A rental firm hires walking robots to rehabilitation clinics, where people with paraplegia practise standing, walking and sitting down beside a therapist. It needs a lower limb exoskeleton that moves hips and knees, with a pair of crutches on which the wearer balances. The wearer must be able to command steps without letting go of them.

Units change wearer every few weeks, travel by van, get knocked on door frames, and are refitted by clinic staff with hand keys. Whatever touches the wearer must wipe clean and be renewable. Use is indoors on level floors, over the wearer's own shoes. If power fails the legs must not fold, and a helper behind must be able to stop the machine. The firm's chargers are 48 V.

The maker is a medical equipment firm with machining, sheet-metal, printing, sewing and electronics shops, and suppliers of castings, forgings, mouldings, composites, springs, gearing and coatings.

| Need | Target |
|---|---|
| Volume | 100 a year |
| Build cost | €18,000 at most |
| Wearer | to 100 kg, 1.55 to 1.85 m |
| Hip breadth | to 380 mm |
| Torque, each hip and knee | 50 N m steady, 100 N m peak |
| Speed at steady torque | 150°/s |
| Hip range | 15° back, 95° forward |
| Knee range | straight to 105° |
| Ankle limits | settable each way, 0 to 12° |
| Width at hips, widest setting | 700 mm at most |
| Depth behind the wearer's back | 180 mm at most |
| Mass with crutches | 30 kg at most |
| Running time | 2 h at 100 W mean |
| Crutch handgrip | 1,000 N, ISO 11334-1 |
| Helper's sideways pull | 600 N |
| Refit for a new wearer | 30 min |

**Design reasoning**

## What the body asks of each joint

The hardest hip case is a straight leg held level. The wearer's leg is about 10 kg at 0.2 m, 4.7 kg at 0.53 m and 1.8 kg at 0.85 m, which makes 59 N m. The robot's own leg adds about 35, so 94 N m in all with thigh and shank at 400 mm. At the longest setting, 450 mm, it is about 102 N m, which leaves the drive nothing in hand. So the controller keeps the knee bent by at least 45° once the hip is past 70°, and the hip then needs about 96 N m at most. Rising from a chair asks more: about 100 kg above the knees × 9.81 × 0.25 m, over two knees, is 123 N m each. The 100 N m peak doesn't cover that, so the arms must help through the crutches.

Peak torque also has to reach the body. At the shin cuff, 128 mm below the knee, it is 780 N. The trunk is held 180 mm above the hips, so two hips pull with 1,111 N, or 555 N a side.

## A drive that lies flat on the leg

A slender servo motor, about 100 mm long, in line with reducer and brake would make a drive of some 150 mm. With hips set wide that makes about 740 mm across, over the limit. A flat motor in line would fit, but its solid shaft would block the axis, which I want for the cables. I put the reducer on the joint and a flat 90 mm motor 182.5 mm down the limb, joined by a toothed belt. The module is 73 mm thick over the cover's raised middle.

The belt also earns its place in torque. The motor gives 0.6 N m at 4,200 rpm and 6 A, and 1.2 N m at peak. Through the size 25 strain wave reducer alone (101:1, 68% efficient) that is 41 and 82 N m, too little. Pulleys of 24 and 30 teeth raise it to 51 N m at 200°/s, and 103 N m at peak. The reducer's crossed roller bearing carries the link, so the joint needs no second output bearing.

The spring-applied brake sits on the reducer's input shaft, not on the motor, so a broken belt doesn't release the leg. Its 1 N m holds 101 N m at the joint before friction. Two steel blocks in each housing stop the link: hip 20° back and 110° forward, knee 0 to 120°.

## Where the knee's motor goes

A knee motor on the thigh would make the shank lighter. But each housing reaches 259 mm from its joint, and two end to end need 518 mm on a thigh of 380 to 450 mm. The knee module therefore rides on the shank. That lets all four joints share one module, 400 a year, which also serves the cost aim.

## Seventy millimetres of leg length

Each limb bar, 40 × 10 mm in 7075, slides in a groove under the housing and is locked by two M6 screws in steps of 10 mm. Under the drive's 100 N m it sees about 38 MPa; 1,000 N on the forefoot, 204 mm ahead of the ankle, puts about 77 MPa into the shank's, and about 105 more sideways, as the foot stands some 70 mm inboard. At the shortest setting its end stands 2 mm from the joint encoder's slot; at the longest it is 8 mm from the first lock screw's axis. The room is used up at 70 mm.

I set that range at 380 to 450 mm. Thigh and shank are each near 0.245 of stature, so 1.55 m needs 380 mm and 1.85 m needs 453. Bars 20 mm shorter would leave a reserve for short legs, but would stop at 430 mm, near 1.75 m. The cables beside the bars are long enough for the longest setting. A dowel in a slot keeps the bar from dropping out while the screws are off.

## An ankle with springs instead of a motor

The same drive at the ankle would put at least 1.7 kg of bought parts 0.8 m from the hip. That adds 13 N m to the 94, past the peak. So the ankle is a fork and stirrup on a 15 mm pin, with a spring and plunger in front and behind, 28 mm from the axis.

One M8 screw over each plunger sets spring preload and stop together, from locked to 15°. The springs give 50 N/mm. As set, at 3° toes down and 12° toes up, they hold the foot square up to 16 and 10 N m. At the stop each carries 650 N, about 780 MPa in 3.5 mm wire of 1,760 MPa grade. The front one starts each stride from about 440, and its fatigue life isn't worked out yet.

The stops carry far more. At 12° toes up the plunger's lever is 26.6 mm, so 1,000 N on the front edge of the forefoot sensor, 204 mm ahead, puts 7.7 kN on it. The spring takes 0.65 kN of that and the stop the rest: 110 MPa in the 9 mm stem. The screw bears both, about 210 MPa in its thread section. The roller meets the plunger's flat nose at about 2,500 MPa, so the nose must be hardened, which the model doesn't ask for.

The foot plate is 5 mm 5052, bent at a 7.5 mm inside radius; 6061-T6 would risk cracking there. Gussets run from the ankle flange towards toe and heel.

## Holding the wearer

Webbing anchors take the 555 N a side from the trunk band's buckles straight to the 7075 back plate, so the lumbar shell only has to shape the wrap. At the shin a 22 × 10 mm 7075 bow carries 780 N at 55 mm from its front screw; over the 275 mm³ left beside the hole that is 156 MPa. It is too thick to roll, so it is milled. The thigh bow is 5 mm and rolled.

Rivets in the torso wrap and instep straps would have to be drilled out at each renewal, so both are screwed from outside. The wrap's eight M3 screws go through the lumbar shell into two tapped steel strips, which are glued to the wrap and lie in recesses of its liner. The straps' M4 screws go into the foot plate. None of these heads lies against the wearer, but the pelvis band's two M5 heads face the hips bare. They need padded covers, which aren't drawn yet. The liners are closed-cell foam with a smooth film on the face: a mesh would be cooler to wear, but can't be wiped clean.

Each pelvis arm moves out by four holes of 12 mm, which opens the frame from 327 to 423 mm.

## A back unit that is flat enough to sit with

Placing the 74 mm deep battery behind the boards would add some 40 mm and pass the depth limit. It lies above them instead. Two tubular handles stand 37 mm further out than the stop button, which sits between them where a helper finds it. The 234 Wh pack gives 2.3 h at 100 W.

## Cables and commands

A cable looped outside the knee would catch on furniture. At hip and knee the bundle crosses along the joint's axis instead, through a still acetal tube of 10 mm bore inside the turning shaft. Laid straight at half bend, the wires twist at most 65° each way. What stays open is the loop from the back unit along each pelvis arm to the hip, on a latching plug, a short run beside each thigh bar, and the thin foot lead down the shank and past the ankle.

Each crutch has a button at the grip's end, a force sensor and a radio, so no cable ties it to the robot.

## Processes for 400, 200 and 100 pieces

The housings are milled from 6061, with the seats of reducer, bearing and seal cut in one set-up. A casting would still need those cuts. The drive cover is one shape used 400 times a year, so it gets a mould, and with it 1.5° of draft and main walls of 2 to 2.5 mm. The back case needs only 100 and is printed, as are the crutch fittings at 200. The joint caps are small and flat enough to print in batches, even at 400.

Hip brackets and thigh bars have only through holes, so one piece serves either leg turned over. Motors, reducers, belts, brakes, bearings, encoders, sensors, battery, switches and buckles are bought.

## Building and opening it

Seal, reducer and shaft go into the housing first, then stops, board, motor, belt, guard and brake. The link is bolted on last. Each fork gets its stop screws from below, then springs, plungers and retainer, then the foot. The legs, wired and closed at the knee, are hung on the finished back frame. The hips' wiring and covers, the battery and the lid follow. In service a drive cover comes off with four screws, and the battery has its own door.

## Check against the brief

- **Volume:** processes are chosen for 100 a year.
- **Build cost:** not costed; bought parts and shop hours must be priced before release. The common module, reversible links and printed low-count covers serve it.
- **Wearer to 100 kg:** the foot plate and ankle are to be load-tested.
- **Stature:** met for average proportions only. The 453 mm needed at 1.85 m is set to 450, less than half a step short, but there is no reserve for shorter or longer legs. A second set of bars has to be drawn, or the firm asked which leg lengths it must fit.
- **Hip breadth:** met, to 423 mm between the hip caps and about 408 between the screw heads inside the pelvis band.
- **Torque and speed:** speed is met by calculation for each joint: 200°/s on the pack's nominal 46.8 V or about 165°/s at 39 V, nearly empty. Torque isn't shown: 51 and 103 N m are only 3% over, before losses in belt and seal. It has to be measured; a 22-tooth motor pulley, with the motor mounted 2.5 mm further out, would add 9% at 8% less speed. The peak lasts only seconds, and the 20 A pack can't drive all four joints at full torque and speed at once.
- **Hip, knee and ankle ranges:** met: 20° back and 110° forward, 0 to 120°, 0 to 15°.
- **Width:** met. 586 mm over the modules, and no more than 638 over the cable loops.
- **Door frames and van:** not shown. The cable loops stand out furthest and need a guard; then knocks are to be tested.
- **Depth:** met, 157 mm to the handles, or 177 with the thicker torso pad.
- **Mass:** estimated at 28 kg with crutches, of which about 0.5 kg is wiring and the parts on the boards. The thicker torso pad adds 0.5 kg, and stronger brakes will add more. To be weighed.
- **Running time, 48 V:** met if the mean stays at 100 W and the pack above 200 Wh; to be tested. It charges at 54.6 V through a 5.5 × 2.1 mm jack; the firm must say whether its chargers suit.
- **Power failure:** missed in a deep crouch, where 123 N m stands against 101 N m of brake plus friction, so the wearer may sink. Each brake must be of 1.5 N m, which holds about 150 N m. Its depth and current have to be worked out first, and with them the depth of the cover and the width at the hips.
- **Stop and step commands:** met, by the rear button and the grip buttons, except that a stop in a deep crouch needs the 1.5 N m brakes too.
- **Crutch:** to be tested. The grip sees 17 MPa, and the upper tube about 146 MPa at the longest setting. I would watch the printed junction first.
- **Helper's pull:** to be tested. The handle's tube sees 52 MPa and its feet 62, but the thin back plate may reach an estimated 330.
- **Refit:** to be timed.
- **Own shoes:** to be tried in the heel cup, 86 mm wide inside.
- **Cleaning and renewal:** wiping is to be tested, on the liners' film and on cloth and webbing. Thigh and shin cuffs, torso wrap, pelvis band and instep straps all unscrew. Ankle pads and arm cuffs are glued, and a way to renew them has to be found. The wrap's anchor straps come off the back plate first, as they cover some of its screws.

One more weak spot: the trunk band probably won't close below a waist of about 850 mm, and a loose band lets the trunk pitch forward. So each unit comes with two removable torso pads of the liners' foam, 15 and 30 mm thick, which go round inside the wrap and hang over its upper edge on two tabs. At 30 mm all round the thicker one would put the handles 187 mm behind the wearer's back, over the limit, so it is 20 mm thick at the back, 30 at the sides and 40 in front. The pads take up 2π times their mean thickness, 94 and 188 mm, so the band closes down to a waist of about 660 mm. How firmly they hold a slim trunk is to be tried.

The model that follows still has the 1 N m brakes. It lacks the torso pads, the hardened plunger noses, the covers on the pelvis band's screw heads and the guards for the cable loops. All of these hold up its release.

design.py (build123d, millimetres) builds the pieces and their assembly, and ends with product, the parts list, where each made piece names the folder of its shop programs. Part 1 of 4:

FILE: design.py
"""Lower limb rehabilitation exoskeleton: driven hips and knees, sprung ankles, a back unit and two control crutches."""
import math
from collections import namedtuple
from functools import cache

from build123d import *


def sin(angle):
    return math.sin(math.radians(angle))


def cos(angle):
    return math.cos(math.radians(angle))


def circle_of(diameter, count, first=0):
    return [(diameter / 2 * cos(first + 360 * k / count), diameter / 2 * sin(first + 360 * k / count)) for k in range(count)]


def pairs(*points):
    """Each point and its mirror image across the X axis."""
    return [(x, side * y) for x, y in points for side in (1, -1)]


def twins(*points):
    """Each point and its mirror image across the Y axis."""
    return [(side * x, y) for x, y in points for side in (1, -1)]


# ---------------------------------------------------------------- skeleton
# Pieces of a leg are drawn with the joint's axis as Z, pointing away from the wearer, and X down the leg.
LEFT, RIGHT = SIDES = (1, -1)
THIGH, SHANK = 400, 400
ANKLE_X, ANKLE_Z = 142, 90
LEAN = 1.5  # the legs slant inward
HIP_RANGE, KNEE_RANGE, ANKLE_SWING = (-20, 110), (0, 120), 15  # flexion is positive
CENTRE = [(0, 0)]
CLEAR = {3: 3.4, 4: 4.5, 5: 5.5, 6: 6.6, 8: 9}  # ISO 273 medium
SUNK_HEAD = 2.24  # ISO 10642, in diameters
LEAD_IN = 0.5
DOWEL_D, DOWEL_L, DOWEL_OUT, DOWEL_SEAT, DOWEL_SLIP = 6, 14, 5, 5.98, 6.1  # ISO 2338 m6: tight in one piece, with room for the scatter of their spacing in the other
PEG_D, PEG_L, PEG_OUT, PEG_SEAT, PEG_SLIP = 4, 10, 3.2, 3.98, 4.1  # the small dowel, likewise

# ---------------------------------------------------------------- drive module, alike at hips and knees
MODULE_R, MODULE_SPAN, WAIST_R = 60, 200, 360
HOUSING_H, HOUSING_EDGE, MODULE_H = 36, 2, 69
HOUSING_BREAK = 0.3  # chamfer on the housing's square edges that a hand or cloth meets
FIELD_INSET, FIELD_H, FIELD_SLOPE, FIELD_EDGE, FIELD_BLEND = 23, 4, 52, 10, 4  # the raised middle of the cover
COVER_WALL, COVER_TOP, COVER_EDGE, SKIRT_W, SKIRT_H, COVER_FOOT = 2.5, 2, 12, 1.5, 2, 2.5
COVER_Z, DRAFT, BOSS_DRAFT = HOUSING_H - SKIRT_H + 0.6, 1.5, 0.6
COVER_SCREWS = pairs((52, 36), (235, 30))
POCKET_R, SLOT_R = 5.5, 3.5  # corners that cutters of 10 and 6 mm leave
REDUCER_D, SPLINE_D, SPLINE_BORE, REDUCER_Z = 110, 85, 64, (10, 32.4)  # short hollow strain wave unit, size 25
REDUCER_RATIO = 101  # output at the circular spline
REDUCER_CIRCLE = 102
REDUCER_SCREWS, OUTPUT_SCREWS, WAVE_SCREWS = circle_of(REDUCER_CIRCLE, 12, 15), circle_of(76, 12, 15), circle_of(30, 4, 45)
WAVE_BORE, WAVE_Z = 24, (13.6, 20)
SHAFT_D, BEARING_D, BEARING_W = 17, 26, 5  # sealed bearing 6803-2RS
BEARING_Z = (8, 26)
SHAFT_SEAT, SHAFT_TRACK = SHAFT_D + 0.01, SHAFT_D - 0.02  # k6 in the bearings; seal, pulley and brake slide on
SLIDING_SEAT = BEARING_D + 0.01  # H7: both outer rings slide in, and the wave washer holds the shaft against the housing's shoulder
SHAFT_BORE, SHAFT_END, SHAFT_FLAT, SHAFT_SHOULDER, SHAFT_FLANGE_D, SHAFT_FLANGE_TOP = 13, 57, 7.9, 19.6, 38, 22.4
SEAL_D, SEAL_W, BOSS_D = 23, 3, 34
HUB_SPIGOT, HUB_TOP, HUB_SEAT_Z, HUB_RELIEF = 34, 13, 7.3, 21
O_RING_D, O_RING_CORD, O_RING_Z, O_RING_GROOVE = 62, 1, 11.5, (62.4, 1.3)
GUARD_TUBE_D, GUARD_TUBE_BORE, GUARD_TUBE_L, BELL_R, BELL_D, BELL_L = 12, 10, 57, 5.5, 24, 5
PRESS, PRESS_RELIEF = 0.08, (HUB_SPIGOT - 0.4, 3)  # relieved round the bearing seat, which the fit must not close
BELT_PITCH, BELT_W, BELT_BACK, MOTOR_TEETH, INPUT_TEETH = 5, 9, 1.7, 24, 30  # HTD 500-5M-9
PULLEY_Z, PULLEY_W = 36.5, 11  # both pulleys stand on the steps at the ends of their shafts' flats
BELT_Z = PULLEY_Z + PULLEY_W / 2
MOTOR_X, MOTOR_D, MOTOR_Z, MOTOR_SHAFT, MOTOR_FLAT, MOTOR_PILOT = 182.5, 90, (9, 33), 10, 4.5, 30
MOTOR_SCREWS = circle_of(78, 4, 45)
MOTOR_OUTLET, MOTOR_ROOM = (-44, -18), 53  # the outgoing bundle runs round the motor
PLATE_T, PLATE_SCREWS, TENSION = 3, pairs((139, 38.5), (221, 43)), 1.5
BOARD_T, SPACER_D, SPACER_H = 1.6, 5, 5
BAY_FLOOR, BAY_STEP, SPACER_SEAT, SPACER_SEAT_D = 8.5, 13, 12, 5.2  # the drive board stands on spacers, with its copper 4 and its longest pins 2 off the housing
BOARD_Z = SPACER_SEAT + SPACER_H
DRIVE_BOARD, DRIVE_BOARD_NOTCH, DRIVE_BOARD_SCREWS = (61.5, 131, -42, 42, 5), (74, 4), pairs((67, 37), (126, 37))
GUARD_Z, GUARD_TOP, GUARD_D, GUARD_BORE, GUARD_TIE_X, GUARD_TIES = 48, 53.5, 64, 24, 56, 4
LEG_ANGLE, LEG_W, LEG_R = 49.5, 17, (46, 56)  # the guard plate stands on four legs, under four of the reducer's screws
GUARD_SCREWS, GUARD_PEGS = REDUCER_SCREWS[1::3], circle_of(REDUCER_CIRCLE, 2, 54)
BRAKE_D, BRAKE_SEAT, BRAKE_Z, BRAKE_H, BRAKE_FOOT, BRAKE_SCREWS = 58, 58.1, 52.5, 11, 5.5, circle_of(51, 3, 60)
LEVER_ANGLE, LEVER_THROW, LEVER_R, LEVER_W, LEVER_Z = 105, 30, 42.5, 6, (6, 8)  # the brake's hand release
LEVER_TOP, LEVER_SOCKET, KEY_SLOT = MODULE_H - COVER_TOP - 1, 3.6, 4.6  # it ends under the cover, and is moved with a 3 mm key through a slot
STOP_X, STOP_Y, STOP_W, STOP_Z, STOP_SCREW_X = (43.5, 72), 18, 10, (1.5, 9.5), 66
HEAD_X, HEAD_W, HEAD_SCREW_X, HEAD_LEAD_X = (45, 73), 12, 63.5, 70  # read head of the joint encoder
GLAND_X, GLAND_Z, GLAND_THREAD, GLAND_PITCH, GLAND_D, GLAND_L, GLAND_WALL = 259.2, 21.5, 12, 1.5, 14, 20, 11
BLIND_THREADS = [("cover", COVER_SCREWS, 3, 2.5, HOUSING_H, 7.5), ("board", DRIVE_BOARD_SCREWS, 3, 2.5, SPACER_SEAT, 6.5), ("motor plate", PLATE_SCREWS, 4, 3.3, MOTOR_Z[1], 8.5)]
RUN_OUT = 2.5  # core hole under a blind thread
BUS_D, FOOT_LEAD_D = 6.4, 3.4  # sleeved bundles

# ---------------------------------------------------------------- links and their length setting
BAR_W, BAR_T, BAR_SUNK, BAR_TOP_X = 40, 10, 6, 96
STEP_IN = BAR_T - BAR_SUNK
# Thigh, shank, pelvis and crutches are set once for each wearer and locked by screws or a pin, so each stands as one body at its setting
SHORTER, LONGER, SET_PITCH = 20, 50, 10
LOCK_SCREWS = [(154, 0), (174, 0)]
SET_HOLES = range(LOCK_SCREWS[0][0] - LONGER, LOCK_SCREWS[1][0] + SHORTER + 1, SET_PITCH)
CATCH_X, CATCH_Y, CATCH_SLOT = 150, 12, 7.5  # a dowel in the bar runs in a slot of the guide, and keeps the bar when both screws are out
GUIDE, GUIDE_T, GUIDE_SEAT = (118, 250, -34, 34, 10), 8, 3.6
GUIDE_Y, GUIDE_COUNTERBORE, GUIDE_GROOVE = 27.5, 8, (GUIDE[0] - 8, GUIDE[1] + 8, 0.4)
GUIDE_SCREWS = pairs((146, GUIDE_Y), (184, GUIDE_Y), (222, GUIDE_Y))
THIGH_CUFF_X, SHIN_CUFF_X = 200, 128
CUFF_SCREWS = pairs((THIGH_CUFF_X, GUIDE_Y), (SHIN_CUFF_X, GUIDE_Y))
HUB_R, RIM_R, NECK_W, NECK_L = 44, 55.5, 50, 96
SWING_D, SWING_H = 2 * RIM_R + 2, BAR_T + 0.5
GROOVE_X, GROOVE_H = (BAR_TOP_X - SHORTER, GLAND_X + 8), BAR_SUNK + 0.15
WAY_X, WAY_L, WAY_W, WAY_SLOPE = -72, 28, 10, 35  # the cable's way through a link
CAP_R, CAP_H, CAP_WALL, CAP_GAP, CAP_FOOT, CAP_SCREWS = 57, 8.6, 1.6, 0.6, 3, circle_of(51, 3)
ARM_RISE = 117  # pelvis arm above the hip axis
BRACKET_SCREWS = pairs((-ARM_RISE - 12, 15), (-ARM_RISE + 12, 15))
BRACKET_DOWELS = pairs((-ARM_RISE, 17))  # these back up the screws' friction against the hip's reversing torque

# ---------------------------------------------------------------- ankle and foot
FORK_T, FORK_W, FORK_TOP, FORK_BOSS, FORK_ROOF, FORK_SEAT = 22, 80, -98, 16, -21, -45
CHEEKS_T, CHEEKS_X, FORK_GAP = 30, -31, 20.2  # the wearer stands 63 inboard of the bearing, so it is wide
TONGUE_W, TONGUE_X = 22, (-92, -80)
FORK_SCREWS = pairs((-91, 11)) + [(-71, 0), (-53, 0)]
PIN_D, PIN_BORE, PIN_HEAD, PIN_PLAY, PIN_SCREWS = 15, 8, (30, 2), 0.03, circle_of(22, 3, 60)  # held by its head, on the side away from the wearer
ANKLE_PAD_D, ANKLE_PAD_T = 44, 4
BUSH_D, BUSH_L, BUSH_FLANGE = 17, 8, (23, 1)
EYE_T, EYE_X, EYE_R, EYE_BLEND = 18, 16, 13, 3  # the stirrup's thick end
SHOULDER_X, SHOULDER_Y, STIRRUP_END, STIRRUP_W = -6, 37, 71, 46
ROLLER_D, ROLLER_X, ROLLER_SEAT = 8, -4, 8.02  # a hardened roller in each shoulder bears its plunger
RETAINER_T, RETAINER_SCREWS, RETAINER_THREAD = 5, twins((13, 0)), 13
STIRRUP_SCREWS, STIRRUP_DOWELS = pairs((39, 14), (63, 14)), [(33, 0), (63, 0)]
# A double-action ankle: the screw over each plunger sets its spring's preload and its stop, from locked to 15 degrees
# It stands set to 3 degrees toes down and 12 toes up. The springs, 50 N/mm, then hold 16 and 10 N m, and a wearer who leans meets the stops
# with his centre of mass 47 behind the axis and 187 before it, both over the sole.
ANKLE_SETTING = {"rear": 3, "front": 12}
SPRING_D, SPRING_WIRE, SPRING_Y, SPRING_SHORTEST, SPRING_FREE, SPRING_COILS, SPRING_POCKET = 18, 3.5, 28, 49, 62, 10, 19
SPRING_GRADE = "EN 10270-1 DH, 1760 MPa"  # shot-peened, as it works at every stride
PLUNGER_D, PLUNGER_HOLE, PLUNGER_COLLAR, PLUNGER_STEM = 12, 12.2, (18.7, 3), 9
SPRING_SEAT, STOP_SCREW_D, STOP_SCREW_PITCH, STOP_SCREW_L, STOP_SCREW_OUT = (18.6, 6), 8, 1.25, 25, 1


def plunger_lift(angle):
    return round(SPRING_Y * sin(angle) + ROLLER_X * (1 - cos(angle)), 1)


PLUNGER_TRAVEL = plunger_lift(ANKLE_SWING)
SPRING_L = {which: SPRING_SHORTEST + plunger_lift(angle) for which, angle in ANKLE_SETTING.items()}
POCKET_L = PLUNGER_COLLAR[1] + SPRING_SHORTEST + PLUNGER_TRAVEL + SPRING_SEAT[1]
FOOT_X, FOOT_W, HEEL_Y, TOE_Y, HEEL_R, TOE_R = 79, 108, 72, -208, 44, 34
TREAD_T, SENSOR_T, FOOT_T, INSOLE_T, FOOT_BEND = 3, 3, 5, 2, 7.5
FOOT_Z = TREAD_T + SENSOR_T
FOOT_TOP = FOOT_Z + FOOT_T
FLANGE_W, FLANGE_H = 56, 52
GUSSET_TOE_Y, GUSSET_HEEL_Y, GUSSET_END_H = -192, 52, 14  # the gussets lead the loads of forefoot and heel to the ankle's stops
FLARE_ANGLE, FLARE_R = 45, 20  # toe and heel run into the gussets' ends without a notch
FLANGE_RUN = ANKLE_X + BAR_T / 2 - FOOT_BEND - (ANKLE_Z - FOOT_TOP - FOOT_BEND) * sin(LEAN) / cos(LEAN) - FOOT_X - FOOT_W / 2
LUG_Y, LUG_W, LUG_H, LUG_SCREW_Z = -66, 28, 23, 30
HEEL_LUG_W, HEEL_LUG_H, HEEL_RIVET_Z = 24, 40, (32, 48)
SOLE_SENSOR_D, SOLE_RIM, CHANNEL_W = 76, 4, 6  # the plate stands on its two sensors, which reach to heel and toe; the layer round them is soft foam
SOLE_SENSORS = [(0, HEEL_Y - SOLE_RIM - SOLE_SENSOR_D / 2), (0, TOE_Y + SOLE_RIM + SOLE_SENSOR_D / 2)]
CASE_X, CASE_H, CASE_WALL, CASE_FOOT, CASE_SCREWS = (20, 83), 14, 2, 4.5, pairs((51, 22.5))
GROMMET_W, GROMMET_H, GROMMET_T, GROMMET_SQUEEZE, FOOT_LEAD_Z = 12, 13, 6, 1, 19.4
FOOT_BOARD, FOOT_BOARD_SCREWS = (38, 66, -17.5, 17.5, 2), pairs((51, 13))
FLANGE_Z = BAR_T / 2 + FOOT_T

# ---------------------------------------------------------------- back unit, drawn as seen from behind: Y up, Z rearward
BACK_Y, BACK_T = 119, 4
ARM_W, ARM_T, ARM_BEND, ARM_FRONT, ARM_REACH = 45, 12, 44, -28, 172
BEAM_L, BEAM_W, BEAM_T, BEAM_WEB, BEAM_Z = 236, 60, 14, 10, 1010
ARM_Y = BACK_Y + BACK_T + BEAM_WEB
# The frame stands at its narrowest, 327 between the hip caps. Each arm can be set out by four holes, to 423.
ARM_FIXINGS, ARM_PITCH, ARM_SHIFT, ARM_HOLE_D, ARM_TIE_Y = (66, 114), 12, 48, 8.4, 66
ARM_HOLES = [(x, 0) for x in range(ARM_FIXINGS[0], ARM_FIXINGS[1] + ARM_SHIFT + 1, ARM_PITCH)]
ARM_SCREWS, ARM_DOWELS = [[(y, x + ARM_RISE) for x, y in points] for points in (BRACKET_SCREWS, BRACKET_DOWELS)]
BEAM_SCREWS = twins((20, BEAM_Z + 13), (20, BEAM_Z - 13), (85, BEAM_Z + 13), (85, BEAM_Z - 13))
PACK_W, PACK_Z, PACK_R, PACK_D, PACK_WALL = 240, (1042, 1242), 20, 68, 3
SHELF_Z, LID_H, LID_FOOT, INSERT_HOLE = 1172, 16, 3, 4  # an M3 heat-set insert, 4.6 over its knurl
HOOK_X, HOOK_W, HOOK_L, HOOK_T = 60, 20, 6, 3  # the battery door's tongues reach under the lid
VENTS, VENT_PITCH, VENT_L, VENT_W, VENT_Z = 19, 8, 24, 2.5, (1072, 1148)  # for cooling air and the sounder
PACK_SCREWS = twins((88, 1053), (100, 1162), (108, 1205))
LID_SCREWS, DOOR_SCREWS = twins((108, 1054), (112, 1165.5)), twins((112, 1219))
HANDLE_X, HANDLE_Z, HANDLE_TUBE, HANDLE_OUT, HANDLE_BEND = 136, (1110, 1242), (22, 1.8), 130, 44  # a side pull of 600 N gives 52 MPa in the tube and 62 in its feet
HANDLE_FOOT_W, HANDLE_FOOT_T, HANDLE_SCREWS, HANDLE_THREAD = 24, 8, [(0, 0), (0, 26)], 10
SPIGOT_D, SPIGOT_TOP, CROSS_PIN_D, CROSS_PIN_Z = 18.2, 38, 5, 28
WING_X, WING_Z = HANDLE_X + HANDLE_FOOT_W / 2, (1040, HANDLE_Z[1] + HANDLE_FOOT_W / 2)
BATTERY, BATTERY_D = (-95, 55, 1173.9, 1238.6, 6), 74
POWER_BOARD, POWER_BOARD_SCREWS = (-75, 75, 1049, 1121, 3), twins((70, 1054), (70, 1116)) + [(0, 1085)]
MAIN_BOARD, MAIN_BOARD_SCREWS = (-75, 25, 1125, 1167, 3), [(x, z) for x in (-70, 20) for z in (1130, 1162)]
OUTLET_AT, SWITCH_AT, JACK_AT = (1075, 48), (1142, 50), (1142, 22)  # height and depth on the side walls
BUTTON_Z, OUTLET_THREAD, PLUG_L = 1110, 18, 45
RESISTOR_AT, RESISTOR_L = (96, 1112), 50
RESISTOR_SCREWS = [(RESISTOR_AT[0] + side * 10.7, RESISTOR_AT[1] + side * 19.85) for side in SIDES]  # the usual 50 W aluminium housing
LUMBAR_Z, LUMBAR_SCREWS = 1090, twins((40, 1050), (40, 1130))

# ---------------------------------------------------------------- bands, pads, shells and bows
# A way is a start, a heading and steps: a length runs straight, (radius, angle) turns left.
# A band follows it from one station to another (2.5 is the middle of step 2), from `out` to `out + t` on its right.
Band = namedtuple("Band", "way start end out t h corner holes", defaults=(0, ()))
PAD_T, LINER_T, WEB_T, SHELL_T, BOW_T, SHIN_BOW_T, PADDED_T, TAPE_T = 2, 6, 2, 3, 5, 10, 3, 1
RIVET_HOLE = 4.2
STRAP_THREAD, STRAP_WASHER_T = 4, 0.8  # the instep straps are screwed to the foot plate, so that they can be renewed

WRAP_Z, WRAP_H = 1070, 140
TRUNK = ((143, -18), 90, [48, (85, 90), 116, (85, 90), 48, (115, 90), 56, (115, 90)] * 2)
# The wrap's screws come from outside, into tapped strips under its liner. The strips' bosses stand in the wrap's holes
WRAP_SEAMS, WRAP_ROWS = (0.92, 4.08), (-25, 0, 25, 50)
WRAP_SCREWS = [(at, z) for at in WRAP_SEAMS for z in WRAP_ROWS]
NUT_STRIP_W, NUT_STRIP_T, NUT_BOSS_D, NUT_BOSS_H = 8, 2, 6, 1.8
WRAP = Band(TRUNK, 7.5, 15.495, -PAD_T, PAD_T, WRAP_H, 12, [(at + 8, z, NUT_BOSS_D + 0.2) for at, z in WRAP_SCREWS])
WRAP_LINER = Band(TRUNK, 7.5, 15.495, -PAD_T - LINER_T, LINER_T, WRAP_H - 2, 12)
WRAP_BINDING = Band(TRUNK, 4.3, 7.42, 0, TAPE_T, 10)
WRAP_END, WRAP_END_L = 7.467, 32  # its end is bound too, above and below the band
# An anchor strap on each side takes the trunk's pull from the band's buckle, past the lumbar shell, straight to the back plate
CLIMB, BAND_W, ANCHOR_END, ANCHOR_SCREWS = [(5, -45), 5.76, (5, 45)], 50, 26, twins((WING_X - 11, WRAP_Z + 15), (WING_X - 11, WRAP_Z - 15))
ANCHOR = Band(((ANCHOR_END - WING_X, BACK_Y + BACK_T), 180, [ANCHOR_END, (WEB_T, 90), 107, *CLIMB[::-1], 21, TRUNK[2][5]]), 0, 7.4, 0, WEB_T, BAND_W, 4,
              [(1 - (WING_X - x) / ANCHOR_END, z - WRAP_Z, CLEAR[5]) for x, z in ANCHOR_SCREWS[::2]])
# Behind each buckle the band ends in a tail, so that it closes round waists of 850 to 1,080
TRUNK_BAND = Band(((-WING_X - 2 * WEB_T, 124), 270, [110, *CLIMB[::-1], 21, TRUNK[2][5], TRUNK[2][6] + 2 * WEB_T, TRUNK[2][7], 21, *CLIMB, 110]), 0, 13, 0, WEB_T, BAND_W, 4)
TRUNK_BUCKLES = (8.21, 4.79)
LUMBAR = Band(TRUNK, 0.72, 4.28, 0, 4, 120, 12,
              [(at, z + WRAP_Z - LUMBAR_Z, CLEAR[3]) for at, z in WRAP_SCREWS] + [(2.5 - x / TRUNK[2][2], z - LUMBAR_Z, CLEAR[4]) for x, z in LUMBAR_SCREWS])

BELT_SAG, BAND_WASHER_T = 18, 1.2
BELLY = ((0, 16), 270, [32, (125, 90), 32])
PELVIS_BAND = Band(BELLY, 0, 2.4, -PADDED_T, PADDED_T, 56, 6, [(0.5, 0, CLEAR[5])])
# The webbing is sewn on at the hip, runs round a bar of the buckle and comes back as a tail, which lets each half out by 110
BUCKLE_BAR_X, BUCKLE_BAR_D = 12, 4
PELVIS_WEB = Band((*BELLY[:2], [*BELLY[2][:2], 26, (BUCKLE_BAR_D / 2 + WEB_T, -180), 26, (123, -50)]), 1.25, 6, 0, WEB_T, 38, 4)
ARM = Band(((-ARM_T, ARM_FRONT), 90, [ARM_Y - ARM_BEND - ARM_FRONT, (ARM_BEND, 90), ARM_REACH - ARM_T - ARM_BEND]), 0, 3, 0, ARM_T, ARM_W)

THIGH_STEPS = [72, (46, 90), 30, (70, 90), 30, (70, 90), 24, (52, 90)]
THIGH_WAY = ((-BOW_T - SHELL_T, -36), 90, THIGH_STEPS * 2)
THIGH_RIVETS, WING_RIVETS = [(2.22, 0), (2.72, 0)], [(3.35, 25), (3.35, -25)]
THIGH_BOW = Band(THIGH_WAY, 0, 3, SHELL_T, BOW_T, 40, 8, [(at, z, RIVET_HOLE) for at, z in THIGH_RIVETS])
THIGH_SHELL = Band(THIGH_WAY, 1, 3.6, 0, SHELL_T, 86, 14, [(at, z, RIVET_HOLE) for at, z in THIGH_RIVETS + WING_RIVETS])  # only the soft pads lie between the legs
THIGH_PAD = Band(THIGH_WAY, 6, 13.99, -PAD_T, PAD_T, 90, 10, [(at + 8, z, RIVET_HOLE) for at, z in THIGH_RIVETS + WING_RIVETS])
THIGH_LINER = Band(THIGH_WAY, 6, 13.99, -PAD_T - LINER_T, LINER_T, 88, 10)
THIGH_STRAP = Band((*THIGH_WAY[:2], THIGH_STEPS[:7] + [(52, 9), 128]), 5.35, 9, 0, WEB_T, 50, 14)
THIGH_BUCKLE, THIGH_LOOPS, LOOP_W = 6.5, (5.66, 5.85), 10
FLAP_AT, FLAP_R, FLAP_Z, FLAP_BEND = 13.66, 27, 37, THIGH_STEPS[5][0]  # the pad's pull flap

SHIN_STEPS = [46, (48, 90), 12, (50, 90), 34, (50, 90), 20, (40, 90)]
SHIN_WAY = ((-SHIN_BOW_T, -36), 90, SHIN_STEPS * 2)
SHIN_BAND_Z, SHIN_RIVET, SHIN_PAD_RIVET, SHIN_KNOB = 38.5, 0.25, 4.7, 6.5
STUD_PLATE, STUD_PLATE_T, STUD_PLATE_GAP, STUD_D, STUD_L = (18, 44), 1.5, 0.5, 5, 25  # the knob's stud is clinched flush in a plate, which lies in a window of the pad, under the whole liner
SHIN_HOLES = [(SHIN_PAD_RIVET, 0, RIVET_HOLE), *[(SHIN_RIVET + 8, z, RIVET_HOLE) for z in (SHIN_BAND_Z, -SHIN_BAND_Z)]]
SHIN_KEY = (8 + (-SHIN_WAY[0][1] - GUIDE_Y) / SHIN_STEPS[0], 0, 10)  # fits over the head of the bow's front screw, so that the shell can't swivel
SHIN_BOW = Band(((-70, -76), 0, [20, (40, 90), 72]), 0, 3, 0, SHIN_BOW_T, 22, 0, [(0.5, 0, CLEAR[5])])  # 160 MPa at its front screw under the knee's 100 N m
SHIN_SHELL = Band(SHIN_WAY, 4.4, 8.55, -SHELL_T, SHELL_T, 128, 16, [*SHIN_HOLES, (SHIN_KNOB, 0, CLEAR[5]), SHIN_KEY])
SHIN_PAD = Band(SHIN_WAY, 4.2, 8.7, -SHELL_T - PAD_T, PAD_T, 148, 24, SHIN_HOLES)
SHIN_LINER = Band(SHIN_WAY, 4.2, 8.7, -SHELL_T - PAD_T - LINER_T, LINER_T, 146, 24)
# Each band is riveted at one end and goes round the calf; its loop tape closes on hook tape on the shell's front.
CALF_STEPS = [*SHIN_STEPS[:2], SHIN_STEPS[2] + 2 * TAPE_T, *SHIN_STEPS[3:5], (SHIN_STEPS[5][0] + 2 * TAPE_T, 90), SHIN_STEPS[6]]
UPPER_SHIN_BAND, LOWER_SHIN_BAND = [Band((*SHIN_WAY[:2], CALF_STEPS + [(42, turn), tail]), 0, 9, 0, PADDED_T, 54, 16, [(SHIN_RIVET, 0, RIVET_HOLE)])
                                    for turn, tail in ((12, 90), (14, 62))]
SHIN_HOOKS, SHIN_LOOPS = [Band(SHIN_WAY, 4.9, 7, out, TAPE_T, 50) for out in (0, TAPE_T)]
KNOB_D, KNOB_L = 16, 12

# The strap with its pad comes over the shoe from the outer side; the tail comes from the inner side and closes on it by hook and loop tape.
INSTEP_TILT, INSTEP_R, INSTEP_LEG, INSTEP_TOP, STRAP_END, LUG_SCREWS = 22, 58, 42, 22.5, 12, (-6, 6)
OUTER_LEG = INSTEP_LEG - INSTEP_R * sin(LEAN)
INSTEP = ((FOOT_W / 2 + FOOT_BEND + FOOT_T, -STRAP_END), 90, [INSTEP_LEG, (INSTEP_R, 90), INSTEP_TOP, (INSTEP_R, 90 + LEAN), OUTER_LEG])
INSTEP_STRAP = Band(INSTEP, 2, 5, 0, WEB_T, 50, 12, [(5 - STRAP_END / OUTER_LEG, z, CLEAR[4]) for z in LUG_SCREWS])
TAIL_LIFT = WEB_T + 2 * TAPE_T
INSTEP_TAIL = Band((*INSTEP[:2], [INSTEP_LEG + TAIL_LIFT, (INSTEP_R, 90), INSTEP_TOP, (INSTEP_R + TAIL_LIFT, 55), 12, (34, -85), 14]), 0, 7, 0, WEB_T, 50, 12,
                   [(STRAP_END / (INSTEP_LEG + TAIL_LIFT), z, CLEAR[4]) for z in LUG_SCREWS])
INSTEP_HOOKS, INSTEP_LOOPS = [Band(INSTEP, 2.2, 3.6, out, TAPE_T, 44) for out in (WEB_T, WEB_T + TAPE_T)]
INSTEP_PAD = Band(INSTEP, 1.2, 3.8, -PAD_T, PAD_T, 90, 15)
INSTEP_LINER = Band(INSTEP, 1.2, 3.8, -PAD_T - LINER_T, LINER_T, 88, 16)
HEEL_CUP_Z = 64
HEEL_CUP = Band(((46, HEEL_Y + FOOT_BEND - 56), 90, [20, (36, 90), 20, (36, 90), 20]), 0, 5, -SHELL_T, SHELL_T, 90, 18,
                [(2.5, z - HEEL_CUP_Z, RIVET_HOLE) for z in HEEL_RIVET_Z])

# The edges of pads and padded bands are bound with tape, of which the outer half is drawn
BINDING_W = 6
PELVIS_BINDING, INNER_THIGH_BINDING, OUTER_THIGH_BINDING, UPPER_SHIN_BINDING, LOWER_SHIN_BINDING, INSTEP_BINDING = [
    Band(band.way, start, end, band.out + band.t, TAPE_T, BINDING_W) for band, start, end in (
        (PELVIS_BAND, 1.25, 2.2), (THIGH_PAD, 11.65, 13.9), (THIGH_PAD, 6.4, 7.9), (UPPER_SHIN_BAND, 1, 8.85), (LOWER_SHIN_BAND, 1, 8.8), (INSTEP_PAD, 1.35, 3.65))]

# ---------------------------------------------------------------- crutch: Z up the shaft, the grip along -Y from the origin
CRUTCH_L = 920
CRUTCH_POSES = [((360, -490), 7.6, 17, -22), ((-425, -400), -12.5, 13, 16)]  # tip on the floor, slant outward, slant forward, turn about the shaft
UPPER_TUBE, UPPER_TUBE_Z = (22, 1.8), (-555, -45)
LOWER_TUBE, LOWER_TUBE_Z = (18, 2), (-898, -425)
HEIGHT_PIN_Z, HEIGHT_PITCH, HEIGHT_HOLE_D = -510, 25, 6.2
HEIGHT_MOUTH_D = 7.5  # the upper tube's holes are countersunk, so that no edge meets the finger
UPPER_HOLES, LOWER_HOLES = [[HEIGHT_PIN_Z + k * HEIGHT_PITCH for k in range(count)] for count in (11, 3)]
STEM_TUBE, STEM_Z, STEM_TILT = (18, 1.5), (35, 290), 15
JUNCTION_D, SOCKET_L = 44, 125
BOND, STRETCH = 0.2, 0.5  # glued sockets are wider than their tubes, rubber ones narrower
GRIP_D, GRIP_BORE, GRIP_Z, GRIP_CAP_T = 32, 24, (39, 128), 2.5  # along the grip
ROOT_D, ROOT_BORE, ROOT_Z, ROOT_FORK = 32, 14, -25, (10, 9)
GRIP_PIN_D, GRIP_PIN_L, GRIP_PIN_Z, GRIP_PIN_HOLE = 6, 40, -16, 6.03
GRIP_SENSOR_D, GRIP_SENSOR_T, GRIP_SENSOR_Z, BRACE_W, BRACE_Z = 14, 2.5, 30, 22, (-28, -62)
BUFFER_W, BUFFER_T, BUFFER_Z = 12, 3, ROOT_D / 2 - 0.5  # a rubber pad over the root holds it on the sensor
SENSOR_SEAT = -ROOT_D / 2 - 0.3 - GRIP_SENSOR_T
HATCH_Z, HATCH_Y, HATCH_SCREW, HATCH_FOOT, GRIP_CAP_SCREWS = (77, 122), 9.5, [(0, -95)], 2.5, twins((11.3, 0))
CRUTCH_BOARD, CRUTCH_BOARD_T, CRUTCH_BOARD_Z = (-9.5, 9.5, -127.8, -46, 1), 1, -7.6
CRUTCH_PLUGS_Y, USB_Y, USB_WINDOW = (-85, -105), -122, (12, 11.5)  # the window under the grip's end takes the moulding of a micro USB plug, 10.6 x 8.5
CELL, CELL_Z = (12, 6, 24), -44
ARM_CUFF_Z, ARM_CUFF_D, ARM_CUFF_T, ARM_CUFF_GAP = 270, 86, 3, 12
CUFF_RIM_W, CUFF_RIM_H = 3, 1


# ================================================================ features
def rods(points, d, z0, z1, mode=Mode.ADD, on=Plane.XY):
    with Locations(*[on.location * Pos(x, y, (z0 + z1) / 2) for x, y in points]):
        Cylinder(d / 2, abs(z1 - z0), mode=mode)


def holes(points, d, z0, z1, on=Plane.XY):
    rods(points, d, z0, z1, Mode.SUBTRACT, on)


def layer(sketch, z0, z1, mode=Mode.ADD, on=Plane.XY):
    extrude(on.location * Pos(0, 0, z0) * sketch, z1 - z0, dir=on.z_dir, mode=mode)


def pocket(sketch, z0, z1, on=Plane.XY):
    layer(sketch, z0, z1, Mode.SUBTRACT, on)


def oblong(x0, x1, y0, y1, r=0):
    return outline([(x0, y0, r), (x1, y0, r), (x1, y1, r), (x0, y1, r)])


def outline(corners):
    """A polygon through (x, y) or (x, y, radius)."""
    with BuildSketch() as s:
        with BuildLine():
            Polyline(*[c[:2] for c in corners], close=True)
        make_face()
        for x, y, r in (c for c in corners if len(c) > 2 and c[2]):
            fillet(s.vertices().sort_by_distance((x, y, 0))[0], r)
    return s.sketch


def slot(a, b, width):
    with BuildSketch() as s:
        SlotCenterPoint(((a[0] + b[0]) / 2, (a[1] + b[1]) / 2), b, width)
    return s.sketch


def spin(profile, mode=Mode.ADD, on=Plane.XY):
    """Revolves (diameter, z) or (diameter, z, radius) about Z."""
    revolve(on.location * Plane.XZ.location * outline([(d / 2, *rest) for d, *rest in profile]), Axis(on.origin, on.z_dir), mode=mode)


def countersink(place, d):
    """A seat for an ISO 10642 head in the face whose normal is the place's Z."""
    spin([(0, 0), (SUNK_HEAD * d, 0), (0, -SUNK_HEAD * d / 2)], Mode.SUBTRACT, Plane(place))


def lead_in(d, z, mouth):
    """Chamfers a bore on the axis where it opens at z, upward (1) or downward (-1)."""
    spin([(0, z), (d + 2 * LEAD_IN, z), (d, z - mouth * LEAD_IN), (0, z - mouth * LEAD_IN)], Mode.SUBTRACT)


def turned(profile):
    with BuildPart() as p:
        spin(profile)
    return p.part


def sleeve(d, bore, z0, z1):
    return turned([(bore, z0), (d, z0), (d, z1), (bore, z1)])


def tube(size, z0, z1):
    return sleeve(size[0], size[0] - 2 * size[1], z0, z1)


def cushion(sketch, z0, z1, r):
    """A slab whose edge at z1 is rounded."""
    with BuildPart() as p:
        layer(sketch, min(z0, z1), max(z0, z1))
        fillet(p.edges().group_by(Axis.Z)[-1 if z1 > z0 else 0], r)
    return p.part


def other_hand(part):
    with BuildPart() as p:
        add(part)
        mirror(about=Plane.YZ, mode=Mode.REPLACE)
    return p.part


def handed(side, place):
    """A place on the left piece, or where it lies on the mirrored one."""
    origin, normal = [(side * v.X, v.Y, v.Z) for v in (place.position, place.z_axis.direction)]
    return Plane(origin, z_dir=normal).location


def bare_board(size, screws, t=BOARD_T):
    with BuildPart() as p:
        layer(oblong(*size), 0, t)
        if screws:
            holes(screws, 3.2, 0, t)
    return p.part


def station(way, at, out=0):
    """x, y and heading at a station of a way, so far out to its right."""
    (x, y), heading, steps = way
    for k, step in enumerate(steps):
        share = min(max(at - k, 0), 1)
        if isinstance(step, tuple):
            r, after = math.copysign(*step), heading + step[1] * share
            x, y, heading = x + r * (sin(after) - sin(heading)), y - r * (cos(after) - cos(heading)), after
        else:
            x, y = x + step * share * cos(heading), y + step * share * sin(heading)
    return x + out * sin(heading), y - out * cos(heading), heading


def spot(way, at, out=0, z=0):
    """A place on a way: X along it, Y up, Z outward."""
    x, y, heading = station(way, at, out)
    return Plane((x, y, z), (cos(heading), sin(heading), 0), (sin(heading), -cos(heading), 0)).location


def stretches(band):
    marks = [band.start, *range(math.floor(band.start) + 1, math.ceil(band.end)), band.end]
    return [(a, b, band.way[2][math.floor(a)]) for a, b in zip(marks, marks[1:])]


def band_edge(band):
    """The band seen on its edge."""
    faces = (band.out, band.out + band.t)
    with BuildSketch() as s:
        with BuildLine():
            for out in faces:
                for a, b, step in stretches(band):
                    first, middle, last = [station(band.way, at, out)[:2] for at in (a, (a + b) / 2, b)]
                    ThreePointArc(first, middle, last) if isinstance(step, tuple) else Line(first, last)
            for at in (band.start, band.end):
                Line(*[station(band.way, at, out)[:2] for out in faces])
        make_face()
    return s.sketch


def wrapped(band):
    with BuildPart() as p:
        layer(band_edge(band), -band.h / 2, band.h / 2)
        if band.corner:
            corners = [spot(band.way, at, band.out + band.t / 2, z).position for at in (band.start, band.end) for z in (band.h / 2, -band.h / 2)]
            fillet([min(p.edges(), key=lambda e: (e.center() - c).length) for c in corners], band.corner)
        for at, z, d in band.holes:
            holes(CENTRE, d, -1, band.t + 1, Plane(spot(band.way, at, band.out, z)))
    return p.part


# ================================================================ drive module
def module_outline(inset=0):
    """Two round ends and a waist between them."""
    r, reach = MODULE_R - inset, MODULE_R + WAIST_R
    rise = math.sqrt(reach ** 2 - (MODULE_SPAN / 2) ** 2)
    x, y, waist = r * MODULE_SPAN / 2 / reach, r * rise / reach, rise - WAIST_R - inset
    with BuildSketch() as s:
        with BuildLine():
            ThreePointArc((x, y), (-r, 0), (x, -y))
            ThreePointArc((x, -y), (MODULE_SPAN / 2, -waist), (MODULE_SPAN - x, -y))
            ThreePointArc((MODULE_SPAN - x, -y), (MODULE_SPAN + r, 0), (MODULE_SPAN - x, y))
            ThreePointArc((MODULE_SPAN - x, y), (MODULE_SPAN / 2, waist), (x, y))
        make_face()
    return s.sketch


def motor_plate_outline(margin, slide):
    (x0, y0), _, (x1, y1), _ = PLATE_SCREWS
    with BuildSketch() as s:
        Polygon((x0 - slide, -y0), (x1 + slide, -y1), (x1 + slide, y1), (x0 - slide, y0), align=None)
        offset(amount=margin)
    return s.sketch


GLAND_FACE = Plane((GLAND_X, 0, GLAND_Z), (0, 1, 0), (1, 0, 0))


def gland_flat():
    return oblong(GLAND_X, GLAND_X + 5, -MODULE_R, MODULE_R)


def housing_outline():
    with BuildSketch() as s:
        add(module_outline())
        add(gland_flat(), mode=Mode.SUBTRACT)
    return s.sketch


def swing_room():
    """Where the link's neck passes the housing's rim."""
    swing = 180 - KNEE_RANGE[1]
    apex, far = (NECK_W / 2 + 2) / sin(swing), MODULE_R + 5
    edge = apex + far * cos(swing) / sin(swing)
    return outline([(apex, 0), (edge, far), (-far, far), (-far, -far), (edge, -far)])


def stop_slots():
    """For the two stop blocks and the encoder's head between them."""
    return [*(oblong(STOP_X[0], STOP_X[1] + 0.5, y - STOP_W / 2, y + STOP_W / 2, SLOT_R) for y in (STOP_Y, -STOP_Y)),
            oblong(HEAD_X[0], HEAD_X[1] + 1, -HEAD_W / 2 - 0.1, HEAD_W / 2 + 0.1, SLOT_R)]


def bar_seat(x0, x1, play=0.1):
    return oblong(x0, x1, -(BAR_W + play) / 2, (BAR_W + play) / 2, POCKET_R)


def bays():
    """Name, outline and floor of the pockets under the cover."""
    side = MOTOR_ROOM * cos(45)
    with BuildSketch() as motor:
        with Locations((MOTOR_X, 0)):
            Circle(MOTOR_ROOM)
        add(outline([(MOTOR_X, 0), (MOTOR_X + side, -side), (MOTOR_X + 2 * side, 0, 18), (MOTOR_X + side, side)]))
    return [("motor bay", motor.sketch, BAY_FLOOR), ("board bay", oblong(60, 132, -43.5, 43.5, POCKET_R), BAY_STEP),
            ("well under the board", oblong(77, 120, -43.5, 43.5, POCKET_R), BAY_FLOOR),
            ("passage", oblong(100, 160, -31, 31, POCKET_R), BAY_FLOOR), ("seat of the motor plate", motor_plate_outline(6, 2 * TENSION), MOTOR_Z[1])]


def make_drive_housing():
    with BuildPart() as p:
        layer(module_outline(), 0, HOUSING_H - SKIRT_H)
        chamfer(p.edges().group_by(Axis.Z)[0], HOUSING_EDGE)
        pocket(gland_flat(), 0, HOUSING_H)
        layer(module_outline(SKIRT_W), HOUSING_H - SKIRT_H, HOUSING_H)
        # the wearer's side: reducer seat, bearing boss, room for the link's swing, stop slots and the bar's groove
        holes(CENTRE, REDUCER_D, 0, REDUCER_Z[1])
        holes(CENTRE, SWING_D, 0, SWING_H)
        lead_in(REDUCER_D, SWING_H, -1)
        pocket(swing_room(), 0, SWING_H)
        rods(CENTRE, BOSS_D, BEARING_Z[1], REDUCER_Z[1])
        holes(CENTRE, SLIDING_SEAT, BEARING_Z[1], BEARING_Z[1] + BEARING_W)
        lead_in(SLIDING_SEAT, BEARING_Z[1], -1)
        holes(CENTRE, SEAL_D, 0, HOUSING_H)
        lead_in(SEAL_D, HOUSING_H, 1)
        for sketch in stop_slots():
            pocket(sketch, 0, STOP_Z[1])
        pocket(bar_seat(*GROOVE_X), 0, GROOVE_H)
        # the cover's side
        for _, sketch, floor in bays():
            pocket(sketch, floor, HOUSING_H)
        holes(REDUCER_SCREWS, CLEAR[4], REDUCER_Z[1], HOUSING_H)
        holes(GUARD_PEGS, PEG_SLIP, REDUCER_Z[1], HOUSING_H)
        holes(pairs((STOP_SCREW_X, STOP_Y)), CLEAR[4], STOP_Z[1], BAY_STEP)
        holes([(HEAD_SCREW_X, 0)], CLEAR[3], STOP_Z[1], BAY_STEP)
        holes([(HEAD_LEAD_X, 0)], CLEAR[5], STOP_Z[1], BAY_STEP)
        holes(GUIDE_SCREWS, 4, 0, BAY_FLOOR)
        holes(DRIVE_BOARD_SCREWS, SPACER_SEAT_D, SPACER_SEAT, BAY_STEP)
        for _, points, d, core, top, depth in BLIND_THREADS:
            holes(points, d, top - depth, top)
            holes(points, core, top - depth - RUN_OUT, top)
        holes(CENTRE, GLAND_THREAD, -GLAND_WALL, 0, GLAND_FACE)
    return p.part


def cover_form(inset, z0, z1, r, draft=DRAFT):
    """The cover's skin or its hollow: drawn in by the draft, and rounded at the top."""
    with BuildPart() as p:
        extrude(Pos(0, 0, z0) * module_outline(inset), z1 - z0, taper=draft)
        if r:
            fillet(p.edges().group_by(Axis.Z)[-1], r)
    return p.part


def foot_of_the_field(form):
    return form.faces().filter_by(Plane.XY).sort_by(Axis.Z)[-2].inner_wires()[0].edges()


def cover_hollow():
    flare = 2 * (MODULE_H - HOUSING_H) * sin(BOSS_DRAFT)
    with BuildPart() as p:
        add(cover_form(COVER_WALL, COVER_Z, MODULE_H - COVER_TOP, COVER_EDGE - COVER_TOP))
        add(cover_form(FIELD_INSET + 0.7, MODULE_H - COVER_TOP, MODULE_H + FIELD_H - COVER_TOP, FIELD_EDGE - COVER_TOP, FIELD_SLOPE))
        fillet(foot_of_the_field(p.part), FIELD_BLEND + COVER_TOP)
        add(cover_form(SKIRT_W - 0.3, COVER_Z, HOUSING_H, 0))
        for at in COVER_SCREWS:
            spin([(0, HOUSING_H), (9.6, HOUSING_H), (9.6 + flare, MODULE_H - 3.5), (13 + flare, MODULE_H), (0, MODULE_H)], Mode.SUBTRACT, Plane(at))
    return p.part


def make_drive_cover():
    seat = HOUSING_H + COVER_FOOT
    flare = 2 * (MODULE_H - seat) * sin(BOSS_DRAFT)
    with BuildPart() as p:
        add(cover_form(0, COVER_Z, MODULE_H, COVER_EDGE))
        add(cover_form(FIELD_INSET, MODULE_H, MODULE_H + FIELD_H, FIELD_EDGE, FIELD_SLOPE))
        fillet(foot_of_the_field(p.part), FIELD_BLEND)
        add(cover_hollow(), mode=Mode.SUBTRACT)
        with BuildSketch(Plane.XY.offset(MODULE_H - COVER_TOP)):
            with BuildLine(mode=Mode.PRIVATE) as swing:
                CenterArc((0, 0), LEVER_R, LEVER_ANGLE, LEVER_THROW)
            SlotArc(swing.edge(), KEY_SLOT)
        extrude(amount=COVER_TOP, mode=Mode.SUBTRACT)
        for at in COVER_SCREWS:
            spin([(0, HOUSING_H), (3.8, HOUSING_H), (3.8, seat), (6.6, seat), (6.6 + flare, MODULE_H), (0, MODULE_H)], Mode.SUBTRACT, Plane(at))
    return p.part


SHAFT_PROFILE = [(SHAFT_D - 0.8, BEARING_Z[0]), (SHAFT_SEAT, BEARING_Z[0] + 0.4), (SHAFT_SEAT, BEARING_Z[0] + BEARING_W), (SHAFT_SHOULDER, BEARING_Z[0] + BEARING_W),
                 (SHAFT_SHOULDER, WAVE_Z[0] + 0.4), (WAVE_BORE - 0.8, WAVE_Z[0] + 0.4), (WAVE_BORE - 0.02, WAVE_Z[0] + 0.8), (WAVE_BORE - 0.02, WAVE_Z[1]),
                 (SHAFT_FLANGE_D, WAVE_Z[1]), (SHAFT_FLANGE_D, SHAFT_FLANGE_TOP), (SHAFT_SHOULDER, SHAFT_FLANGE_TOP), (SHAFT_SHOULDER, BEARING_Z[1]),
                 (SHAFT_SEAT, BEARING_Z[1]), (SHAFT_SEAT, BEARING_Z[1] + BEARING_W), (SHAFT_TRACK, BEARING_Z[1] + BEARING_W + 1),
                 (SHAFT_TRACK, SHAFT_END - 1), (SHAFT_D - 0.8, SHAFT_END)]


def make_input_shaft():
    with BuildPart() as p:
        spin([(SHAFT_BORE, BEARING_Z[0]), *SHAFT_PROFILE, (SHAFT_BORE, SHAFT_END)])
        pocket(oblong(-SHAFT_D, SHAFT_D, SHAFT_FLAT, SHAFT_D), PULLEY_Z, SHAFT_END)
        holes(WAVE_SCREWS, CLEAR[3], WAVE_Z[1], SHAFT_FLANGE_TOP)
    return p.part


HUB_OUTSIDE = [(HUB_SPIGOT - 0.8, 0), (HUB_SPIGOT + PRESS, 1), (HUB_SPIGOT + PRESS, BAR_T), (SPLINE_BORE - 0.03, BAR_T), (SPLINE_BORE - 0.03, HUB_TOP - 0.3), (SPLINE_BORE - 0.6, HUB_TOP)]
HUB_INSIDE = [(BEARING_D + 0.6, HUB_TOP), (SLIDING_SEAT, HUB_TOP - 0.3), (SLIDING_SEAT, HUB_SEAT_Z), (HUB_RELIEF, HUB_SEAT_Z), (HUB_RELIEF, BELL_L), (BELL_D, BELL_L),
              (BELL_D, 0.4), (BELL_D + 0.8, 0)]


def make_output_hub():
    root, width = O_RING_GROOVE
    with BuildPart() as p:
        spin(HUB_OUTSIDE + HUB_INSIDE)
        add(sleeve(SPLINE_BORE + 1, root, O_RING_Z - width / 2, O_RING_Z + width / 2), mode=Mode.SUBTRACT)
        add(sleeve(HUB_SPIGOT + 1, PRESS_RELIEF[0], BAR_T - PRESS_RELIEF[1], BAR_T), mode=Mode.SUBTRACT)
    return p.part


GUARD_TUBE_OUTSIDE = [(GUARD_TUBE_D - 0.6, GUARD_TUBE_L), (GUARD_TUBE_D, GUARD_TUBE_L - 0.3), (GUARD_TUBE_D, BELL_L), (BELL_D - 0.6, BELL_L), (BELL_D + PRESS, BELL_L - 0.4), (BELL_D + PRESS, 0)]


def make_guard_tube():
    """Stands still inside the input shaft and keeps it off the wires, which glide into it over a bell mouth."""
    with BuildPart() as p:
        spin([*GUARD_TUBE_OUTSIDE, (GUARD_TUBE_BORE, 0, BELL_R), (GUARD_TUBE_BORE, GUARD_TUBE_L, LEAD_IN)])
    return p.part


def make_motor_plate():
    with BuildPart() as p:
        layer(motor_plate_outline(5.5, TENSION), 0, PLATE_T)
        for x, y in PLATE_SCREWS:
            pocket(slot((x - TENSION, y), (x + TENSION, y), CLEAR[4]), 0, PLATE_T)
        holes([(MOTOR_X, 0)], MOTOR_PILOT + 0.3, 0, PLATE_T)
        holes([(MOTOR_X + x, y) for x, y in MOTOR_SCREWS], CLEAR[4], 0, PLATE_T)
    return p.part

def guard_outline():
    with BuildSketch() as s:
        for angle in (LEG_ANGLE, -LEG_ANGLE):
            RectangleRounded(2 * LEG_R[1], LEG_W, 4, rotation=angle)
        add(oblong(0, GUARD_TIE_X + 6, -8, 8, 4))
        Circle(GUARD_D / 2)
        fillet([v for v in s.vertices() if math.isclose(math.hypot(v.X, v.Y), GUARD_D / 2, abs_tol=0.01)], POCKET_R)
    return s.sketch


def under_the_tongue():
    return oblong(LEG_R[0] - 12, GUARD_TIE_X + 18, -12, 12, 9)


def make_guard_plate():
    """Bridges the pulley, keeps the wires off it, and holds the brake on the shaft's axis."""
    with BuildPart() as p:
        layer(guard_outline(), HOUSING_H, GUARD_TOP)
        holes(CENTRE, 2 * LEG_R[0], HOUSING_H, GUARD_Z)
        pocket(under_the_tongue(), HOUSING_H, GUARD_Z)
        holes(CENTRE, GUARD_BORE, GUARD_Z, GUARD_TOP)
        holes(CENTRE, BRAKE_SEAT, BRAKE_Z, GUARD_TOP)
        holes(GUARD_SCREWS, CLEAR[4], HOUSING_H, GUARD_TOP)
        holes(GUARD_PEGS, PEG_SEAT, HOUSING_H, GUARD_TOP)
        holes(BRAKE_SCREWS, 3, GUARD_Z, BRAKE_Z)
        holes(pairs((GUARD_TIE_X, GUARD_TIES)), CLEAR[3], GUARD_Z, GUARD_TOP)
    return p.part


def make_stop_block():
    half = STOP_W / 2 - 0.03
    with BuildPart() as p:
        layer(outline([(STOP_X[0], -half, 3), (STOP_X[1], -half, 4), (STOP_X[1], half, 4), (STOP_X[0], half, 3)]), *STOP_Z)
        holes([(STOP_SCREW_X, 0)], 4, *STOP_Z)
    return p.part


def catch_slot():
    short = (CATCH_SLOT - PEG_D) / 2 - 0.25
    return slot((CATCH_X - SHORTER + short, CATCH_Y), (CATCH_X + LONGER - short, CATCH_Y), CATCH_SLOT)


def make_slide_guide():
    with BuildPart() as p:
        layer(oblong(*GUIDE), -GUIDE_T, 0)
        pocket(bar_seat(*GUIDE_GROOVE), -STEP_IN, 0)
        pocket(catch_slot(), -GUIDE_T, 0)
        holes(GUIDE_SCREWS, CLEAR[4], -GUIDE_T, 0)
        holes(GUIDE_SCREWS, GUIDE_COUNTERBORE, -GUIDE_T, -GUIDE_SEAT)
        holes(LOCK_SCREWS, CLEAR[6], -GUIDE_T, 0)
        holes(CUFF_SCREWS, 5, -GUIDE_T, 0)
    return p.part


def make_joint_cap():
    tongue = WAY_X - WAY_L / 2 + 10
    with BuildPart() as p:
        for wall, mode in ((0, Mode.ADD), (CAP_WALL, Mode.SUBTRACT)):
            rim = 2 * (CAP_R - wall)
            spin([(0, wall - CAP_H), (86 - wall, wall - CAP_H, 20), (rim, wall - 3.4), (rim, -CAP_GAP), (0, -CAP_GAP)], mode)
            add(cushion(slot((tongue, 0), (-20, 0), 26 - 2 * wall), -CAP_GAP, wall - CAP_H, 6 - wall), mode=mode)
        rods(CAP_SCREWS, 10, 1 - CAP_H, 0)
        rods(pairs((6.5, 11.5)), 4, 1 - CAP_H, -0.3)  # these keep the guard tube in its seat
        holes(CAP_SCREWS, 6.5, -CAP_H, -CAP_FOOT)
        holes(CAP_SCREWS, 3.6, -CAP_H, 0)
    return p.part


WAY_AXIS = Plane((WAY_X, 0, BAR_T / 2), (0, 1, 0), (cos(WAY_SLOPE), 0, -sin(WAY_SLOPE)))


def link_way(more=0):
    return slot((WAY_X - (WAY_L - WAY_W) / 2, 0), (WAY_X + (WAY_L - WAY_W) / 2, 0), WAY_W + 2 * more)


def make_cable_bush():
    """Leads the bundle through a link at a slant; its bore grips the shrink sleeve on the end of the braid."""
    with BuildPart() as p:
        layer(link_way(-0.1), 0, BAR_T - 0.2)
        layer(link_way(1), -1, 0)
        holes(CENTRE, BUS_D, -WAY_L, WAY_L, WAY_AXIS)
    return p.part


def make_drive_board():
    depth, half = DRIVE_BOARD_NOTCH
    with BuildPart() as p:
        add(bare_board(DRIVE_BOARD, DRIVE_BOARD_SCREWS))
        pocket(oblong(0, depth, -half, half, 2), 0, BOARD_T)
    return p.part


# ---------------------------------------------------------------- bought parts of the module
def make_flexspline():
    """Hat-shaped flexspline with the outer ring of the crossed roller bearing."""
    top = REDUCER_Z[1]
    with BuildPart() as p:
        spin([(SPLINE_D + 0.06, 12.4), (REDUCER_D - 0.02, 12.4), (REDUCER_D - 0.02, top - 0.5), (REDUCER_D - 1, top), (88, top), (88, top - 0.9), (61, top - 0.9), (61, WAVE_Z[0]),
              (62.4, WAVE_Z[0]), (62.4, top - 1.5), (SPLINE_D + 0.06, top - 1.5), (SPLINE_D + 0.06, 25.03), (93.06, 25.03), (93.06, 16.97), (SPLINE_D + 0.06, 16.97)])
        holes(REDUCER_SCREWS, 4, top - 12, top)
    return p.part


def make_circular_spline():
    """Circular spline, which is the bearing's inner ring, with the row of rollers."""
    low = REDUCER_Z[0]
    with BuildPart() as p:
        spin([(SPLINE_BORE + 0.6, low), (SPLINE_D, low), (SPLINE_D, 17), (93, 17), (93, 25), (SPLINE_D, 25), (SPLINE_D, 29.5), (66, 29.5), (66, 21), (62.6, 21),
              (62.6, HUB_TOP + 0.4), (SPLINE_BORE, HUB_TOP + 0.4), (SPLINE_BORE, low + 0.5)])
        holes(OUTPUT_SCREWS, 4, low, low + 8)
    return p.part


def make_wave_generator():
    with BuildPart() as p:
        add(sleeve(60.9, WAVE_BORE, *WAVE_Z))
        holes(WAVE_SCREWS, 3, *WAVE_Z)
    return p.part


def make_motor_stator():
    low, top = MOTOR_Z
    x, y = MOTOR_OUTLET
    with BuildPart() as p:
        bore = MOTOR_SHAFT + 0.04
        spin([(0, low), (MOTOR_D - 2, low), (MOTOR_D, low + 1), (MOTOR_D, top), (MOTOR_PILOT, top), (MOTOR_PILOT, top + 2), (bore, top + 2), (bore, top - 3),
              (61, top - 3), (61, low + 6), (bore, low + 6), (bore, low + 1.5), (0, low + 1.5)])
        layer(oblong(x, x + 9, y - 4, y + 4), top - 13, top - 1)
        holes(MOTOR_SCREWS, 4, top - 7, top)
    return p.part


def make_motor_rotor():
    low, top = MOTOR_Z
    with BuildPart() as p:
        rods(CENTRE, MOTOR_SHAFT, low + 2, PULLEY_Z + PULLEY_W)
        rods(CENTRE, 60, low + 6.2, top - 3.2)
        pocket(oblong(-MOTOR_SHAFT, MOTOR_SHAFT, MOTOR_FLAT, MOTOR_SHAFT), PULLEY_Z, PULLEY_Z + PULLEY_W)
    return p.part


SET_SCREW_AXIS = Plane((0, 0, BELT_Z), (1, 0, 0), (0, 1, 0))


def tip_radius(teeth):
    return teeth * BELT_PITCH / math.tau - 0.57  # the HTD 5M pitch line lies in the belt


def flat_bore(d, flat):
    with BuildSketch() as s:
        Circle(d / 2)
        add(oblong(-d, d, flat + 0.02, d), mode=Mode.SUBTRACT)
    return s.sketch


def make_pulley(teeth, bore, flat, flanges):
    r = tip_radius(teeth)
    with BuildPart() as p:
        with BuildSketch(Plane.XY.offset(PULLEY_Z)):
            Circle(r)
            with PolarLocations(r, teeth):
                SlotOverall(4.4, 3.1, mode=Mode.SUBTRACT)
        extrude(amount=PULLEY_W)
        for z in (PULLEY_Z, PULLEY_Z + PULLEY_W - 0.7)[:flanges]:
            rods(CENTRE, 2 * r + 5, z, z + 0.7)
        pocket(flat_bore(bore, flat), PULLEY_Z, PULLEY_Z + PULLEY_W)
        holes(CENTRE, 4, 0, r, SET_SCREW_AXIS)
    return p.part
